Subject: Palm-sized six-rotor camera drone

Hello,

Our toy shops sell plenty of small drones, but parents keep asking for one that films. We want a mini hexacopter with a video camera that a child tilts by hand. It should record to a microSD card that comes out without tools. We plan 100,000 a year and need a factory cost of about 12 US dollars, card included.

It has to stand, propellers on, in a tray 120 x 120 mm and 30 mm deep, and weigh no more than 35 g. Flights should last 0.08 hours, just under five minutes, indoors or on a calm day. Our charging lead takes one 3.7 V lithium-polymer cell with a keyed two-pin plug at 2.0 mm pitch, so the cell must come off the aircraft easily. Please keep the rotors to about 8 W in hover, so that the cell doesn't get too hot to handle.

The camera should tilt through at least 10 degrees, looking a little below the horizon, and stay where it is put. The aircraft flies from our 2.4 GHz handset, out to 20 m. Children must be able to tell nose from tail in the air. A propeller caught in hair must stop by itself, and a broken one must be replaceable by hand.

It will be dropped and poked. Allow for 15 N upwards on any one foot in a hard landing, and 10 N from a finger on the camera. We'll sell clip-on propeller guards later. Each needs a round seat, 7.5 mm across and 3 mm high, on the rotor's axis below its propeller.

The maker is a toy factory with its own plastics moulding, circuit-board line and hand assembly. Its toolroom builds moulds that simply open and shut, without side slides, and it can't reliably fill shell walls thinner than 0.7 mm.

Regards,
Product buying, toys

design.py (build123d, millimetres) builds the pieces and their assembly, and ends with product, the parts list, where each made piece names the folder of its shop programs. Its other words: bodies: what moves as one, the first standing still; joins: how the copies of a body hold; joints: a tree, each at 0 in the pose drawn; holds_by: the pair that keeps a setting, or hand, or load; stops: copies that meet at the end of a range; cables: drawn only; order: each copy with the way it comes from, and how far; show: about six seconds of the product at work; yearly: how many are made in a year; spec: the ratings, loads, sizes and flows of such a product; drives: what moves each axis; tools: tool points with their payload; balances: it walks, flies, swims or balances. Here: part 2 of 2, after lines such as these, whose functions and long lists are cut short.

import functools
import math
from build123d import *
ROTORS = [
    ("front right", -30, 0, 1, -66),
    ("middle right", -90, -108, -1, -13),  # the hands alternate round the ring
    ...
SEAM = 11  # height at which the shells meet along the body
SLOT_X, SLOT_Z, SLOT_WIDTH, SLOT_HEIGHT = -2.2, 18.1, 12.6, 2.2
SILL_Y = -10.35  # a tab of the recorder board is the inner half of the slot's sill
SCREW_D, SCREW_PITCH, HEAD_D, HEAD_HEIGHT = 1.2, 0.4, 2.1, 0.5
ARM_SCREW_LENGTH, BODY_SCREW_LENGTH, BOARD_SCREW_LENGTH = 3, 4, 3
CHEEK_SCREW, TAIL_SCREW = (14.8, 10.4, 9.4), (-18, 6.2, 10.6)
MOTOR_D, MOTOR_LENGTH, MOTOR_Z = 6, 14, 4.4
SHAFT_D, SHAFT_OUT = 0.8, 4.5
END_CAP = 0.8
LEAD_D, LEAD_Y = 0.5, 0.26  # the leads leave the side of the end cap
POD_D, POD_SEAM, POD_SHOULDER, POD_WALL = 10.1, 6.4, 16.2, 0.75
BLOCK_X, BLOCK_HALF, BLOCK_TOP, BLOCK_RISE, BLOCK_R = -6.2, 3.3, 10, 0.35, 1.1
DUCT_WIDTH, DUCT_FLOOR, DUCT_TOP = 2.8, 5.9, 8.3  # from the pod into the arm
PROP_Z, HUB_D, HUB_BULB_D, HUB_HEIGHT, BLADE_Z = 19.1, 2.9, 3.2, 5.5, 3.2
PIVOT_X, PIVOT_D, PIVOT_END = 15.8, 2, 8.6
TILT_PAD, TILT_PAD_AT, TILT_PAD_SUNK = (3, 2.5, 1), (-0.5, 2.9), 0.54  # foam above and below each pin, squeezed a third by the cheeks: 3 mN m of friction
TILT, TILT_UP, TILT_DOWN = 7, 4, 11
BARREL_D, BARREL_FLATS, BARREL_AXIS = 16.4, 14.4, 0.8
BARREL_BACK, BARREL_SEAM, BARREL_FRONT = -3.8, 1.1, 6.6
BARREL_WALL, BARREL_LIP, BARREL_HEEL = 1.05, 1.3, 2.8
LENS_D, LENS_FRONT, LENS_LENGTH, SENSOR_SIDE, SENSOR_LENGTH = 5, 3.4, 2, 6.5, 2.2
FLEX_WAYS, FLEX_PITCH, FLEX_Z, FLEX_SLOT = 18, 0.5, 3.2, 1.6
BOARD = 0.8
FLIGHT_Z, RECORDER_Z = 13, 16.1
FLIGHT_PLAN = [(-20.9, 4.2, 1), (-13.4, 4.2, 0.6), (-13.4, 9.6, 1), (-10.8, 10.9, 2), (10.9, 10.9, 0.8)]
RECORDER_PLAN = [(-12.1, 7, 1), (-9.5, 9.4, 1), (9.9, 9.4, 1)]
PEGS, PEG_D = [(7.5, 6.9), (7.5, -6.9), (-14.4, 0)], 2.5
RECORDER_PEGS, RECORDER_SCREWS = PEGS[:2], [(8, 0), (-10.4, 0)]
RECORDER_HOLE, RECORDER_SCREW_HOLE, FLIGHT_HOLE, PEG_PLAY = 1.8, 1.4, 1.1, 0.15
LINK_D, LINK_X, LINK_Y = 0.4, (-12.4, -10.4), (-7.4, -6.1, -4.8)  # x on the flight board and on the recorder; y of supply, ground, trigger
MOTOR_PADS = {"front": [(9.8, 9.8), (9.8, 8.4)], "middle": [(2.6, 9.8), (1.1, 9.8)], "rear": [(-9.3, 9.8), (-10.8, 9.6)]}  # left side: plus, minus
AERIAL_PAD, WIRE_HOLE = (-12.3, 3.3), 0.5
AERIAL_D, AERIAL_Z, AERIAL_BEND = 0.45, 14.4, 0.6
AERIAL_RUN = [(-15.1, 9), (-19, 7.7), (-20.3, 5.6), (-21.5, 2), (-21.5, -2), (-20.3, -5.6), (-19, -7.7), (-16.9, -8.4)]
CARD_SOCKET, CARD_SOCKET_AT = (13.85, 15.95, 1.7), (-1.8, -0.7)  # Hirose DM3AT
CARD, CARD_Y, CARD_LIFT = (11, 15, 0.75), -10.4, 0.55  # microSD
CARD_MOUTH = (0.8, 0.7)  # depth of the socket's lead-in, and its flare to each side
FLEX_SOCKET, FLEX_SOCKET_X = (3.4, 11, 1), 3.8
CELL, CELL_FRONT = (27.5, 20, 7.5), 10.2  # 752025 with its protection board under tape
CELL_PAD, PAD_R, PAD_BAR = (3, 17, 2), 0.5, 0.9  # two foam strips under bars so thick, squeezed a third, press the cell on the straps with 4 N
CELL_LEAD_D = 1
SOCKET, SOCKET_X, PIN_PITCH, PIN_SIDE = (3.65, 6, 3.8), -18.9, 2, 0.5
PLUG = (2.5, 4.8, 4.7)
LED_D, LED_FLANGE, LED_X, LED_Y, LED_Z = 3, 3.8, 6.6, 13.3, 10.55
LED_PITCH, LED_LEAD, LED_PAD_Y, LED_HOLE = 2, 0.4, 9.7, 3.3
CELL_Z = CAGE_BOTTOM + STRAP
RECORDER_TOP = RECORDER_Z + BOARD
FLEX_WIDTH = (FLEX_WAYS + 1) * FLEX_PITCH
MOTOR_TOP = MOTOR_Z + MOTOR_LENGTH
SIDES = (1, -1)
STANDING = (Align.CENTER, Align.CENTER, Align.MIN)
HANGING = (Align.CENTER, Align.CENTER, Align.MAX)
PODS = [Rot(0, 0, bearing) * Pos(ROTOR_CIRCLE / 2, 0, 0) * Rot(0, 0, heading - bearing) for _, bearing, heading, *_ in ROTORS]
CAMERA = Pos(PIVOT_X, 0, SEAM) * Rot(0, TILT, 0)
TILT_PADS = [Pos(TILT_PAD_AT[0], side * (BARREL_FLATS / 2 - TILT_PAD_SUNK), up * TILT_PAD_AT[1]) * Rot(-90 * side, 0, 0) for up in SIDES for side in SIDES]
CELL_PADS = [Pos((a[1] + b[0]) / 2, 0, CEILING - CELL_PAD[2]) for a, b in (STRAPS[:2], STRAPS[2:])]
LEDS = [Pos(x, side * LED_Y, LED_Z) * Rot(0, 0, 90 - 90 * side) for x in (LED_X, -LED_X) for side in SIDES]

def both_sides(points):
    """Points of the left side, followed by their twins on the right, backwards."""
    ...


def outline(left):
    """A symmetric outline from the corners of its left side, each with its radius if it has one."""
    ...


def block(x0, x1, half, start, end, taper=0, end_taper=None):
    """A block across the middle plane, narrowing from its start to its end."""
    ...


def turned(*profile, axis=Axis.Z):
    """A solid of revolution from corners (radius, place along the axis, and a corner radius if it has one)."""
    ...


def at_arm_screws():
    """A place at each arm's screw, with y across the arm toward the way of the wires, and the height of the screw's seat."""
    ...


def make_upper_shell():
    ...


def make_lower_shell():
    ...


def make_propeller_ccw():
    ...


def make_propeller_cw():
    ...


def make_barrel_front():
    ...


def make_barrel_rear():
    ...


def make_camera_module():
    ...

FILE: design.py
# ---------------------------------------------------------------- boards

def motor_pads(name):
    """The lands under the flight board to which a rotor's plus and minus lead are soldered."""
    place, side = name.split()
    return [(x, y if side == "left" else -y) for x, y in MOTOR_PADS[place]]


SOCKET_PINS = [(SOCKET_X, side * PIN_PITCH / 2) for side in SIDES]


def make_flight_board():
    with BuildPart() as board:
        with BuildSketch():
            add(outline(FLIGHT_PLAN))
            with Locations(*PEGS):
                Circle(FLIGHT_HOLE / 2, mode=Mode.SUBTRACT)
            with Locations(*SOCKET_PINS):
                Circle(0.4, mode=Mode.SUBTRACT)
            with Locations(AERIAL_PAD):
                Circle(WIRE_HOLE / 2, mode=Mode.SUBTRACT)
        extrude(amount=BOARD)
    return board.part


def make_recorder_board():
    with BuildPart() as board:
        with BuildSketch():
            add(outline(RECORDER_PLAN))
            edge = -RECORDER_PLAN[-1][1]
            with Locations((SLOT_X, edge)):
                Trapezoid(SLOT_WIDTH + 0.4, edge - SILL_Y, 45, rotation=180, align=(Align.CENTER, Align.MIN))
            fillet(vertices().filter_by_position(Axis.X, SLOT_X - SLOT_WIDTH / 2 - 0.3, SLOT_X + SLOT_WIDTH / 2 + 0.3), 0.8)
            with Locations(*RECORDER_PEGS):
                Circle(RECORDER_HOLE / 2, mode=Mode.SUBTRACT)
            with Locations(*RECORDER_SCREWS):
                Circle(RECORDER_SCREW_HOLE / 2, mode=Mode.SUBTRACT)
            with Locations(*[(LINK_X[1], y) for y in LINK_Y]):
                Circle(WIRE_HOLE / 2, mode=Mode.SUBTRACT)
        extrude(amount=BOARD)
    return board.part


def foam_pad(length, width, thickness):
    with BuildPart() as pad:
        with BuildSketch():
            RectangleRounded(length, width, PAD_R)
        extrude(amount=thickness)
    return pad.part


def make_cell_pad():
    """Drawn at its free thickness. It still grips a cell of 7.2, and gives to one that has swollen to 8.2."""
    return foam_pad(*CELL_PAD)


def make_tilt_pad():
    return foam_pad(*TILT_PAD)


# ---------------------------------------------------------------- bought

def make_motor_can():
    """The drawn can."""
    radius, bush = MOTOR_D / 2, SHAFT_D / 2 + 0.02
    with BuildPart() as can:
        add(turned((radius - 0.3, END_CAP), (radius, END_CAP), (radius, MOTOR_LENGTH, 0.25), (1.1, MOTOR_LENGTH), (1.1, MOTOR_LENGTH + 0.3), (bush, MOTOR_LENGTH + 0.3),
                   (bush, MOTOR_LENGTH - 1.2), (0.7, MOTOR_LENGTH - 1.2), (0.7, 5.4), (bush, 5.4), (bush, 4), (1, 4), (1, 4.4), (2, 4.4), (2, MOTOR_LENGTH - 1.5),
                   (1.2, MOTOR_LENGTH - 1.5), (1.2, MOTOR_LENGTH - 0.6), (radius - 0.3, MOTOR_LENGTH - 0.6)))
    return can.part


def make_motor_end_cap():
    """Carries the brushes and the leads."""
    radius = MOTOR_D / 2
    with BuildPart() as cap:
        add(turned((0, 0), (radius - 0.05, 0), (radius - 0.05, END_CAP), (radius - 0.3, END_CAP), (radius - 0.3, 2.4), (radius - 1, 2.4), (radius - 1, 1.2), (0, 1.2)))
    return cap.part


def make_motor_rotor():
    """Shaft, commutator and the cup winding that turns between magnet and can."""
    shaft, tip = SHAFT_D / 2, MOTOR_LENGTH + SHAFT_OUT
    with BuildPart() as rotor:
        add(turned((0, 1.25), (0.7, 1.25), (0.7, 2.9), (2.55, 2.9), (2.55, MOTOR_LENGTH - 1.6), (2.15, MOTOR_LENGTH - 1.6), (2.15, 3.7), (0.8, 3.7), (0.8, 3.95),
                   (shaft, 3.95), (shaft, tip - 0.1), (shaft - 0.1, tip), (0, tip)))
    return rotor.part


def make_screw(length):
    with BuildPart() as screw:
        add(turned((0, -length), (0.3, -length), (SCREW_D / 2, 0.4 - length), (SCREW_D / 2, 0), (HEAD_D / 2, 0), (HEAD_D / 2, HEAD_HEIGHT, 0.25), (0, HEAD_HEIGHT)))
        with PolarLocations(0, 2, angular_range=180):
            add(block(-0.7, 0.7, 0.15, HEAD_HEIGHT, -0.05, 0, 40), mode=Mode.SUBTRACT)
    return screw.part


def make_arm_screw():
    return make_screw(ARM_SCREW_LENGTH)


def make_body_screw():
    return make_screw(BODY_SCREW_LENGTH)


def make_board_screw():
    return make_screw(BOARD_SCREW_LENGTH)


def make_cell():
    """A pouch cell, its rear end drawn to a ridge by the tape over its protection board."""
    length, width, height = CELL
    with BuildPart() as cell:
        with BuildSketch(Plane.XZ):
            Polygon((0, 0), (0, height), (2.2 - length, height), (-length, height - 2.6), (-length, 2.6), (2.2 - length, 0), align=None)
            fillet(vertices(), 1.2)
        extrude(amount=width / 2, both=True)
        fillet(cell.edges().filter_by(Plane.XZ), 0.8)
    return cell.part


def make_cell_socket():
    """Two pins at 2.0 mm in a shroud with a key; z = 0 is the board's underside."""
    with BuildPart() as socket:
        Box(*SOCKET, align=HANGING)
        with Locations((0, 0, -1)):
            Box(PLUG[0], PLUG[1], SOCKET[2], align=HANGING, mode=Mode.SUBTRACT)
        with Locations((-PLUG[0] / 2, 0, -1.6)):
            Box(2, 1.3, SOCKET[2], align=HANGING, mode=Mode.SUBTRACT)
        with Locations(*[(0, y, BOARD + 0.7) for _, y in SOCKET_PINS]):
            Box(PIN_SIDE, PIN_SIDE, BOARD + 4.2, align=HANGING)
    return socket.part


def make_cell_plug():
    with BuildPart() as plug:
        Box(PLUG[0] + 0.02, PLUG[1] + 0.02, PLUG[2], align=HANGING)
        with Locations((-PLUG[0] / 2, 0, -0.7)):
            Box(0.9, 1.2, PLUG[2] - 0.7, align=HANGING)
        with Locations((0, 0, -PLUG[2])):
            Box(PLUG[0] + 0.02, PLUG[1] + 1.6, 0.9, align=STANDING)  # ears for the fingernails
        with Locations(*[(0, y, 0) for _, y in SOCKET_PINS]):
            Box(PIN_SIDE, PIN_SIDE, 3, align=HANGING, mode=Mode.SUBTRACT)
    return plug.part


def make_card_socket():
    """Push-push microSD socket; its contacts bear on the card from below."""
    width, depth, height = CARD_SOCKET
    with BuildPart() as socket:
        Box(width, depth, height, align=STANDING)
        with Locations((SLOT_X - CARD_SOCKET_AT[0], CARD_Y - CARD_SOCKET_AT[1] + CARD[1] / 2, CARD_LIFT + 0.01)):
            Box(CARD[0] - 0.02, CARD[1], CARD[2] - 0.02, align=STANDING, mode=Mode.SUBTRACT)
        for y, flare, low, high in ((-depth / 2, CARD_MOUTH[1], 0.05, height - 0.05), (CARD_MOUTH[0] - depth / 2, -0.01, CARD_LIFT + 0.01, CARD_LIFT + CARD[2] - 0.01)):
            with BuildSketch(Plane.XZ.offset(-y)):
                with Locations((SLOT_X - CARD_SOCKET_AT[0], (low + high) / 2)):
                    Rectangle(CARD[0] + 2 * flare, high - low)
        loft(mode=Mode.SUBTRACT)
    return socket.part


def make_card():
    width, length, height = CARD
    with BuildPart() as card:
        with BuildSketch():
            Polygon((-width / 2, 0), (width / 2, 0), (width / 2, length), (1.3 - width / 2, length), (1.3 - width / 2, 9.9), (-width / 2, 8.6), align=None)
        extrude(amount=height)
        with Locations((0, 0.7, height)):
            Box(width, 1.4, 0.25, align=STANDING)
    return card.part


def make_flex_socket():
    with BuildPart() as socket:
        Box(*FLEX_SOCKET, align=HANGING)
        with Locations((FLEX_SOCKET[0] / 2, 0, -FLEX_SOCKET[2] / 2)):
            Box(3, FLEX_WIDTH + 0.1, 0.3, mode=Mode.SUBTRACT)
    return socket.part


def make_aerial():
    """Insulated wire that rises from the flight board and is formed to the tail."""
    root = (*AERIAL_PAD, FLIGHT_Z - 0.6)
    with BuildPart() as aerial:
        with BuildLine():
            FilletPolyline(root, *[(x, y, AERIAL_Z) for x, y in (AERIAL_PAD, *AERIAL_RUN)], radius=AERIAL_BEND)
        with BuildSketch(Plane(root)):
            Circle(AERIAL_D / 2)
        sweep()
    return aerial.part


def make_led():
    """A 3 mm lamp that looks down, its leads bent in to lie under the flight board."""
    radius, top = LED_D / 2, FLIGHT_Z - LED_Z
    with BuildPart() as led:
        add(turned((0, -4.2), (radius, -4.2, radius - 0.05), (radius, 0), (LED_FLANGE / 2, 0), (LED_FLANGE / 2, 1), (0, 1)))
        with BuildSketch(*[Plane.YZ.offset(side * LED_PITCH / 2) for side in SIDES]):
            end, half = LED_PAD_Y - LED_Y - 0.6, LED_LEAD / 2
            Polygon((-half, 1), (half, 1), (half, top - 1.2), (-1, top), (end, top), (end, top - LED_LEAD), (-1.15, top - LED_LEAD), (-half, top - 1.35), align=None)
        extrude(amount=LED_LEAD / 2, both=True)
    return led.part


# ---------------------------------------------------------------- assembly

CCW = [k for k, rotor in enumerate(ROTORS) if rotor[3] > 0]
CW = [k for k, rotor in enumerate(ROTORS) if rotor[3] < 0]
MOTORS = [place * Pos(0, 0, MOTOR_Z) for place in PODS]
PROPS = [Pos(place.position) * Pos(0, 0, PROP_Z) * Rot(0, 0, rotor[4]) for place, rotor in zip(PODS, ROTORS)]

if __name__ == "__main__":
    upper_shell, lower_shell = make_upper_shell(), make_lower_shell()
    propeller_ccw, propeller_cw = make_propeller_ccw(), make_propeller_cw()
    motor_can, motor_end_cap, motor_rotor = make_motor_can(), make_motor_end_cap(), make_motor_rotor()
    arm_screw, body_screw, board_screw = make_arm_screw(), make_body_screw(), make_board_screw()
    tilt_pad, cell_pad, led = make_tilt_pad(), make_cell_pad(), make_led()
    assembly = Compound(children=[
        Location() * upper_shell,  # Upper shell-1
        Location() * lower_shell,  # Lower shell-1
        *[MOTORS[k] * motor_can for k in CCW],  # Motor can CCW
        *[MOTORS[k] * motor_can for k in CW],  # Motor can CW
        *[MOTORS[k] * motor_end_cap for k in CCW],  # Motor end cap CCW
        *[MOTORS[k] * motor_end_cap for k in CW],  # Motor end cap CW
        *[MOTORS[k] * motor_rotor for k in CCW],  # Motor rotor CCW
        *[MOTORS[k] * motor_rotor for k in CW],  # Motor rotor CW
        *[PROPS[k] * propeller_ccw for k in CCW],  # Propeller CCW
        *[PROPS[k] * propeller_cw for k in CW],  # Propeller CW
        CAMERA * make_barrel_front(),  # Barrel front-1
        CAMERA * make_barrel_rear(),  # Barrel rear-1
        CAMERA * make_camera_module(),  # Camera module-1
        *[CAMERA * place * tilt_pad for place in TILT_PADS],  # Tilt pad
        Pos(0, 0, FLIGHT_Z) * make_flight_board(),  # Flight board-1
        Pos(0, 0, RECORDER_Z) * make_recorder_board(),  # Recorder board-1
        Pos(*CARD_SOCKET_AT, RECORDER_TOP) * make_card_socket(),  # Card socket-1
        Pos(SLOT_X, CARD_Y, RECORDER_TOP + CARD_LIFT) * make_card(),  # Card-1
        Pos(FLEX_SOCKET_X, 0, RECORDER_Z) * make_flex_socket(),  # Flex socket-1
        Location() * make_aerial(),  # Aerial-1
        *[place * led for place in LEDS[:2]],  # Front LED
        *[place * led for place in LEDS[2:]],  # Rear LED
        *[place * cell_pad for place in CELL_PADS],  # Cell pad
        Pos(CELL_FRONT, 0, CELL_Z) * make_cell(),  # Cell-1
        Pos(SOCKET_X, 0, FLIGHT_Z) * make_cell_socket(),  # Cell socket-1
        Pos(SOCKET_X, 0, FLIGHT_Z - 1) * make_cell_plug(),  # Cell plug-1
        *[place * Pos(0, 0, seat) * Rot(180, 0, 20) * arm_screw for place, seat in at_arm_screws()],  # Arm screw
        *[Pos(*seat) * Rot(180, 0, 30) * body_screw for seat in both_sides([CHEEK_SCREW, TAIL_SCREW])],  # Body screw
        *[Pos(x, y, RECORDER_Z) * Rot(180, 0, 0) * board_screw for x, y in RECORDER_SCREWS],  # Board screw
    ])


# ---------------------------------------------------------------- product

def of_rotor(k, piece):
    """The name of a handed piece's copy on rotor k."""
    return f"{piece} CCW-{CCW.index(k) + 1}" if k in CCW else f"{piece} CW-{CW.index(k) + 1}"


def spot(place, *point):
    return [round(v, 3) for v in (place * Pos(*point)).position]


def way(place, *direction):
    return [round(b - a, 3) for a, b in zip(spot(place, 0, 0, 0), spot(place, *direction))]


# Each motor's leads from its pod to the flight board, on the left side: point and direction
LEAD_WAYS = {
    "front": [((19.7, 18.68, 9.05), (-1, -0.1, 0.35)), ((15.5, 16.1, 10.35), (-1, -0.2, 0.4)), ((10.05, 13.8, 11.7), (-0.5, -1, 0.1))],
    "middle": [((3.45, 21, 9.9), (0.25, -1, 0.35)), ((5.15, 16.1, 10.9), (-0.7, -1, 0.6)), ((2.4, 12.8, 11.9), (-0.25, -1, 0.1))],
    "rear": [((-20.15, 19.2, 8.15), (1, 0, 0.35)), ((-12.05, 17.3, 9), (1, 0.05, 0.2)), ((-10.3, 12.85, 11.2), (-0.05, -1, 0.35))],
}
LEAD_COLOURS = {1: ("white", "black"), -1: ("red", "blue")}


def motor_lead(k, pole):
    name, _, _, sense, _ = ROTORS[k]
    side, hand = (1 if "left" in name else -1), (1, -1)[pole]
    in_pod = [((-MOTOR_D / 2, MOTOR_Z + END_CAP / 2), (-1, 0, 0.2)), ((-4.5, POD_SEAM - 0.2), (-0.6, 0, 1)), ((BLOCK_X - 0.4, DUCT_TOP - 0.8), (-1, 0, 0.25))]
    through = [["frame", spot(PODS[k], x, hand * side * LEAD_Y, z), way(PODS[k], *direction)] for (x, z), direction in in_pod]
    for (x, y, z), (dx, dy, dz) in LEAD_WAYS[name.split()[0]]:
        beside = Vector(dy, -dx).normalized() * hand * LEAD_D * 0.28
        through += [["frame", [round(x + beside.X, 2), round(side * (y + beside.Y), 2), round(z + hand * LEAD_D * 0.42, 2)], [dx, side * dy, dz]]]
    through += [["frame", [*motor_pads(name)[pole], FLIGHT_Z], [0, -side, 0.7]]]
    return {"d": LEAD_D, "finish": f"{LEAD_COLOURS[sense][pole]} plastic", "through": through}


def cell_lead(y, start, colour):
    rear = CELL_FRONT - CELL[0]
    return {"d": CELL_LEAD_D, "finish": f"{colour} plastic", "through": [
        ["frame", [rear, start, CELL_Z + CELL[2] / 2], [-1, -0.3, 0]],
        ["frame", [rear - 7.4 - y / 2, start + 2.2, 3], [0, 1, -0.1]],
        ["frame", [SOCKET_X - 3, y, 3.9], [1, 0.2, 0.35]],
        ["frame", [SOCKET_X, y, FLIGHT_Z - 1 - PLUG[2]], [0, 0, 1]]]}


def link_wire(y, colour):
    """From its hole in the recorder, round the rear edge of the flight board, to a land underneath."""
    edge = FLIGHT_PLAN[1][0]
    return {"d": LINK_D, "finish": f"{colour} plastic", "through": [
        ["frame", [LINK_X[1], y, RECORDER_Z], [0, 0, -1]], ["frame", [edge + 0.6, y, FLIGHT_Z + BOARD + 0.7], [-1, 0, 0]],
        ["frame", [edge - 1.2, y, FLIGHT_Z + 0.2], [0, 0, -1]], ["frame", [LINK_X[0], y, FLIGHT_Z], [1, 0, 0.8]]]}


RED, WHITE, BLACK = "#d9261c plastic", "#f1f2ea plastic", "#17191b plastic"
MOTOR = "coreless DC motor 0614, 3.7 V 0.7 A, 1.7 ohm, 59000 rpm without load, {}"
ALL = range(len(ROTORS))
DOWN, UP = [0, 0, -1], [0, 0, 1]
LED_COPIES = [f"{end} LED-{n}" for end in ("Front", "Rear") for n in (1, 2)]
TILT_PAD_COPIES = [f"Tilt pad-{n + 1}" for n in range(len(TILT_PADS))]
CELL_PAD_COPIES = [f"Cell pad-{n + 1}" for n in range(len(CELL_PADS))]


def screw_piece(length):
    return {"bought": f"thread-forming screw for plastics {SCREW_D} x {length}, low head, cross recess PH00", "material": "steel", "finish": "nickel",
            "threads": [{"male": True, "d": SCREW_D, "pitch": -SCREW_PITCH, "from": [0, 0, 0], "to": [0, 0, -length]}]}


def spin(turns):
    return {name: 360 * turns for name, *_ in ROTORS}


# The aircraft alone: its clip-on guards, handset and charger are accessories, and are left out.
product = {
    "name": "Mini camera hexacopter",
    "yearly": 100000,
    "pieces": {
        "Upper shell": {"folder": "upper_shell", "material": "PA6", "finish": RED},
        "Lower shell": {"folder": "lower_shell", "material": "PA6", "finish": RED},
        "Propeller CCW": {"folder": "propeller_ccw", "material": "PA6", "finish": WHITE},
        "Propeller CW": {"folder": "propeller_cw", "material": "PA6", "finish": WHITE},
        "Barrel front": {"folder": "barrel_front", "material": "ABS", "finish": BLACK},
        "Barrel rear": {"folder": "barrel_rear", "material": "ABS", "finish": BLACK},
        "Flight board": {"folder": "flight_board", "material": "FR4", "finish": "green plastic"},
        "Recorder board": {"folder": "recorder_board", "material": "FR4", "finish": "green plastic"},
        "Cell pad": {"folder": "cell_pad", "material": "foam", "finish": "dark grey foam"},
        "Tilt pad": {"folder": "tilt_pad", "material": "foam", "finish": "black foam"},
        **{f"Motor {part} {hand}": {"bought": MOTOR.format(hand), "material": material, "finish": finish, "grams": grams} for hand in ("CCW", "CW")
           for part, material, finish, grams in (("can", "steel", "nickel", 1.24), ("end cap", "PA6", "white plastic", 0.06), ("rotor", "copper", "copper", 0.3))},
        "Camera module": {"bought": f"camera module OV2640, 2 megapixels with JPEG output, fixed lens, {FLEX_WAYS}-way flex lead 18 mm long, 3 V and 1.2 V", "material": "PC", "finish": "black plastic", "grams": 0.25},
        "Card socket": {"bought": "microSD socket, push-push, Hirose DM3AT", "material": "stainless steel 304", "finish": "stainless steel", "grams": 0.45},
        "Card": {"bought": "microSD card 4 GB", "material": "ABS", "finish": "black plastic", "grams": 0.25},
        "Flex socket": {"bought": f"FPC connector, {FLEX_WAYS} ways at {FLEX_PITCH} mm, 1 mm high, flip lock", "material": "PA6", "finish": "beige plastic", "grams": 0.06},
        "Front LED": {"bought": "3 mm LED, blue, water-clear, 3 V 5 mA, formed leads 2 mm apart", "material": "acrylic", "finish": "clear", "grams": 0.06},
        "Rear LED": {"bought": "3 mm LED, red, water-clear, 2 V 5 mA, formed leads 2 mm apart", "material": "acrylic", "finish": "clear", "grams": 0.06},
        "Aerial": {"bought": "insulated hook-up wire 0.45 mm, 31 mm long", "material": "copper", "finish": "white plastic", "grams": 0.02},
        "Cell": {"bought": "lithium-polymer pouch cell 752025, 3.7 V 250 mAh 25 C, with 7 A protection board and its thermistor", "material": "aluminium", "finish": "aluminium", "grams": 6.8},
        "Cell socket": {"bought": "wire-to-board socket, 2 pins at 2.0 mm, keyed, 5 A", "material": "PA6", "finish": "beige plastic", "grams": 0.1},
        "Cell plug": {"bought": "wire-to-board plug, 2 contacts at 2.0 mm, keyed, 5 A", "material": "PA6", "finish": "white plastic", "grams": 0.1},
        "Arm screw": screw_piece(ARM_SCREW_LENGTH),
        "Body screw": screw_piece(BODY_SCREW_LENGTH),
        "Board screw": screw_piece(BOARD_SCREW_LENGTH),
    },
    "bodies": {
        "frame": ["Upper shell-1", "Lower shell-1"],
        **{f"{ROTORS[k][0]} rotor": [of_rotor(k, "Motor rotor"), of_rotor(k, "Propeller")] for k in ALL},
        "camera": ["Barrel front-1", "Barrel rear-1", "Camera module-1", *TILT_PAD_COPIES],
    },
    # The flight board needs no join: the screwed shells clamp it between pegs and posts.
    # The cell slides out for charging: the foam pads hold it by friction, between its stop and the plug.
    "joins": [
        *[[of_rotor(k, "Motor can"), "Upper shell-1", "press"] for k in ALL],
        ["Lower shell-1", "Upper shell-1", "snap"],  # the loop of each foot over the lug of its pod
        *[[of_rotor(k, "Propeller"), of_rotor(k, "Motor rotor"), "press"] for k in ALL],
        ["Barrel front-1", "Barrel rear-1", "glue"],
        ["Camera module-1", "Barrel front-1", "glue"],
        *[[copy, "Lower shell-1", "glue"] for copy in CELL_PAD_COPIES],  # the pads are self-adhesive
        *[[copy, "Barrel rear-1", "glue"] for copy in TILT_PAD_COPIES],
        *[[copy, "Flight board-1", "solder"] for copy in ("Cell socket-1", "Aerial-1", *LED_COPIES)],
        *[[copy, "Recorder board-1", "solder"] for copy in ("Card socket-1", "Flex socket-1")],
        ["Card-1", "Card socket-1", "press"],
        ["Cell plug-1", "Cell socket-1", "press"],
    ],
    "joints": [
        *[{"name": name, "type": "hinge", "on": "frame", "moves": f"{name} rotor", "at": spot(PODS[k], 0, 0, MOTOR_TOP), "axis": [0, 0, sense]} for k, (name, _, _, sense, _) in enumerate(ROTORS)],
        {"name": "camera tilt", "type": "hinge", "on": "frame", "moves": "camera", "at": [PIVOT_X, 0, SEAM], "axis": [0, 1, 0], "range": [-TILT_UP, TILT_DOWN],
         "holds_by": ["Tilt pad-1", "Upper shell-1"]},
    ],
    "stops": [
        {"joint": "camera tilt", "at": -TILT_UP, "between": ["Barrel rear-1", "Upper shell-1"]},
        {"joint": "camera tilt", "at": TILT_DOWN, "between": ["Barrel front-1", "Lower shell-1"]},
    ],
    # The motor gives 0.585 mN m for each ampere. A rotor hovers (4.9 g) at 30700 rpm and 0.21 mN m, on 2.6 V.
    # Full throttle on a half-used cell (3.75 V, 0.16 ohm) is 7.1 g at 37000 rpm and 0.3 mN m: 1.45 times the weight.
    "drives": [{"joint": ROTORS[k][0], "by": [of_rotor(k, "Motor can"), of_rotor(k, "Motor rotor")], "rated": 0.00035, "peak": 0.0012, "speed": 37000 * 6} for k in ALL],
    "tools": [{"on": "Barrel front-1", "at": spot(CAMERA, BARREL_FRONT, 0, BARREL_AXIS), "payload_kg": 0}],
    "balances": True,  # it flies
    # Supply and signals
    #   VBAT  3.0 to 4.2 V from the cell, 2.1 A in hover: two 26 AWG leads, keyed 5 A plug, socket J1, inner planes of the flight board.
    #   Limit  U1 reads the whole current at shunt R17 and holds it to 4.5 A by the motors' duty, which it ramps up from rest.
    #   Fuse  the cell's protection board opens at 7 A, under 2.5 V and, by a thermistor of its own, when hot; the cell is charged off the aircraft.
    #   +3V0  from regulator U4 on the flight board, 40 mA: controller U1, gyro and accelerometer U2, radio U3 with its 31 mm aerial.
    #   Motors  0.7 A each at full speed, 2.2 A stalled: plus from VBAT, minus through Q1 to Q6 (AO3400A, 5.7 A) with a flyback diode; two leads in each arm.
    #           Under each transistor is a shunt of 0.05 ohm, R18 to R23, read by U1. No running motor gets less than a quarter of full duty.
    #   LEDs  from VBAT through a resistor each, switched by U1; their own leads are soldered to the board.
    #   Recorder  VBAT, ground and trigger by three wires, 0.12 A, and 0.2 A while the card writes. Its 500 mA regulator U3 then drops 0.1 V, and gives
    #             2.9 to 3.0 V to controller, flash, card and, by the flex lead, the camera; U4 gives the camera's core 1.2 V.
    #   Stop  there is no button: U1 stops the motors at zero throttle, on loss of signal, on low voltage, and when a blocked rotor draws
    #         more through its own shunt than its duty and the cell's voltage allow, for 0.2 s; pull-downs hold the gates in reset, and the plug cuts all.
    "cables": [
        *[motor_lead(k, pole) for k in ALL for pole in (0, 1)],
        cell_lead(PIN_PITCH / 2, -7.8, "red"),
        cell_lead(-PIN_PITCH / 2, -6, "black"),
        *[link_wire(y, colour) for y, colour in zip(LINK_Y, ("red", "black", "yellow"))],
        {"d": 0.15, "finish": "#c8801e plastic", "through": [
            ["camera", spot(CAMERA, LENS_FRONT - LENS_LENGTH - SENSOR_LENGTH - 0.05, 0, -2.2), way(CAMERA, -1, 0, 0.3)],
            ["camera", spot(CAMERA, BARREL_BACK + BARREL_WALL + 1.1, 0, 1.5), way(CAMERA, 0, 0, 1)],
            ["camera", spot(CAMERA, BARREL_BACK + BARREL_WALL / 2, 0, FLEX_Z), way(CAMERA, -1, 0, 0)],
            ["frame", [RECORDER_PLAN[-1][0] + 0.6, 0, RECORDER_Z - 0.5], [-1, 0, 0]],
            ["frame", [RECORDER_SCREWS[0][0], 0, FLIGHT_Z + BOARD + 0.9], [-1, 0, 0]],
            ["frame", [FLEX_SOCKET_X + FLEX_SOCKET[0] / 2, 0, RECORDER_Z - FLEX_SOCKET[2] / 2], [-1, 0, 0]]]},
    ],

    # The upper shell lies on its roof, and all goes into it from one side.
    "order": [
        {"group": "camera", "steps": [
            {"put": ["Barrel front-1"]},
            {"put": ["Camera module-1"], "from": way(CAMERA, -1, 0, 0), "travel": 8},
            {"put": ["Barrel rear-1"], "from": way(CAMERA, -1, 0, 0), "travel": 8},
            *[{"put": TILT_PAD_COPIES[k::2], "from": [0, side, 0], "travel": 4} for k, side in enumerate(SIDES)]]},
        {"group": "recorder", "steps": [
            {"put": ["Recorder board-1"]},
            {"put": ["Card socket-1"], "from": UP, "travel": 5},
            {"put": ["Flex socket-1"], "from": DOWN, "travel": 5}]},
        {"group": "flight", "steps": [
            {"put": ["Flight board-1"]},
            {"put": ["Cell socket-1", *LED_COPIES], "from": DOWN, "travel": 6},
            {"put": ["Aerial-1"], "from": UP, "travel": 6}]},
        {"group": "belly", "steps": [
            {"put": ["Lower shell-1"]},
            {"put": CELL_PAD_COPIES, "from": DOWN, "travel": 12}]},
        {"put": ["Upper shell-1"]},
        *[{"put": [of_rotor(k, f"Motor {part}") for part in ("can", "end cap", "rotor")], "from": DOWN, "travel": 20} for k in ALL],
        {"put": ["@recorder"], "from": DOWN, "travel": 15},
        {"put": ["Board screw-1", "Board screw-2"], "from": DOWN, "travel": 14},
        {"put": ["@camera"], "from": DOWN, "travel": 16},  # its flex is plugged in and locked now, while the socket lies open
        {"put": ["@flight"], "from": DOWN, "travel": 12},  # the leads are pressed into the arms and soldered to the lands on its open side
        {"put": ["@belly"], "from": DOWN, "travel": 18},
        {"put": [f"Arm screw-{n}" for n in range(1, 7)], "from": DOWN, "travel": 8},
        {"put": [f"Body screw-{n}" for n in range(1, 5)], "from": DOWN, "travel": 14},
        {"put": ["Cell-1"], "from": [-1, 0, 0], "travel": 36},
        {"put": ["Cell plug-1"], "from": DOWN, "travel": 12},
        {"put": ["Card-1"], "from": [0, -1, 0], "travel": 17},
        {"put": [of_rotor(k, "Propeller") for k in ALL], "from": UP, "travel": 8},
    ],
    "show": [
        {"move": {"camera tilt": TILT_DOWN}, "seconds": 0.8},
        {"move": {"camera tilt": -TILT_UP}, "seconds": 0.8},
        {"light": True, "seconds": 0.4},
        {"move": {**spin(2), "camera tilt": 0}, "seconds": 1.5},
        {"move": spin(10), "seconds": 3, "steady": True},
    ],
    "spec": {"grams": 26, "volts": 3.7, "watts": 8, "run_hours": 0.08,
             "loads": [{"on": "Lower shell-1", "newtons": 15, "way": UP, "at": spot(PODS[1], 0, 0, 0)},  # a hard landing on one middle foot
                       {"joint": "camera tilt", "newtons": 10}]},  # a finger on the barrel
}
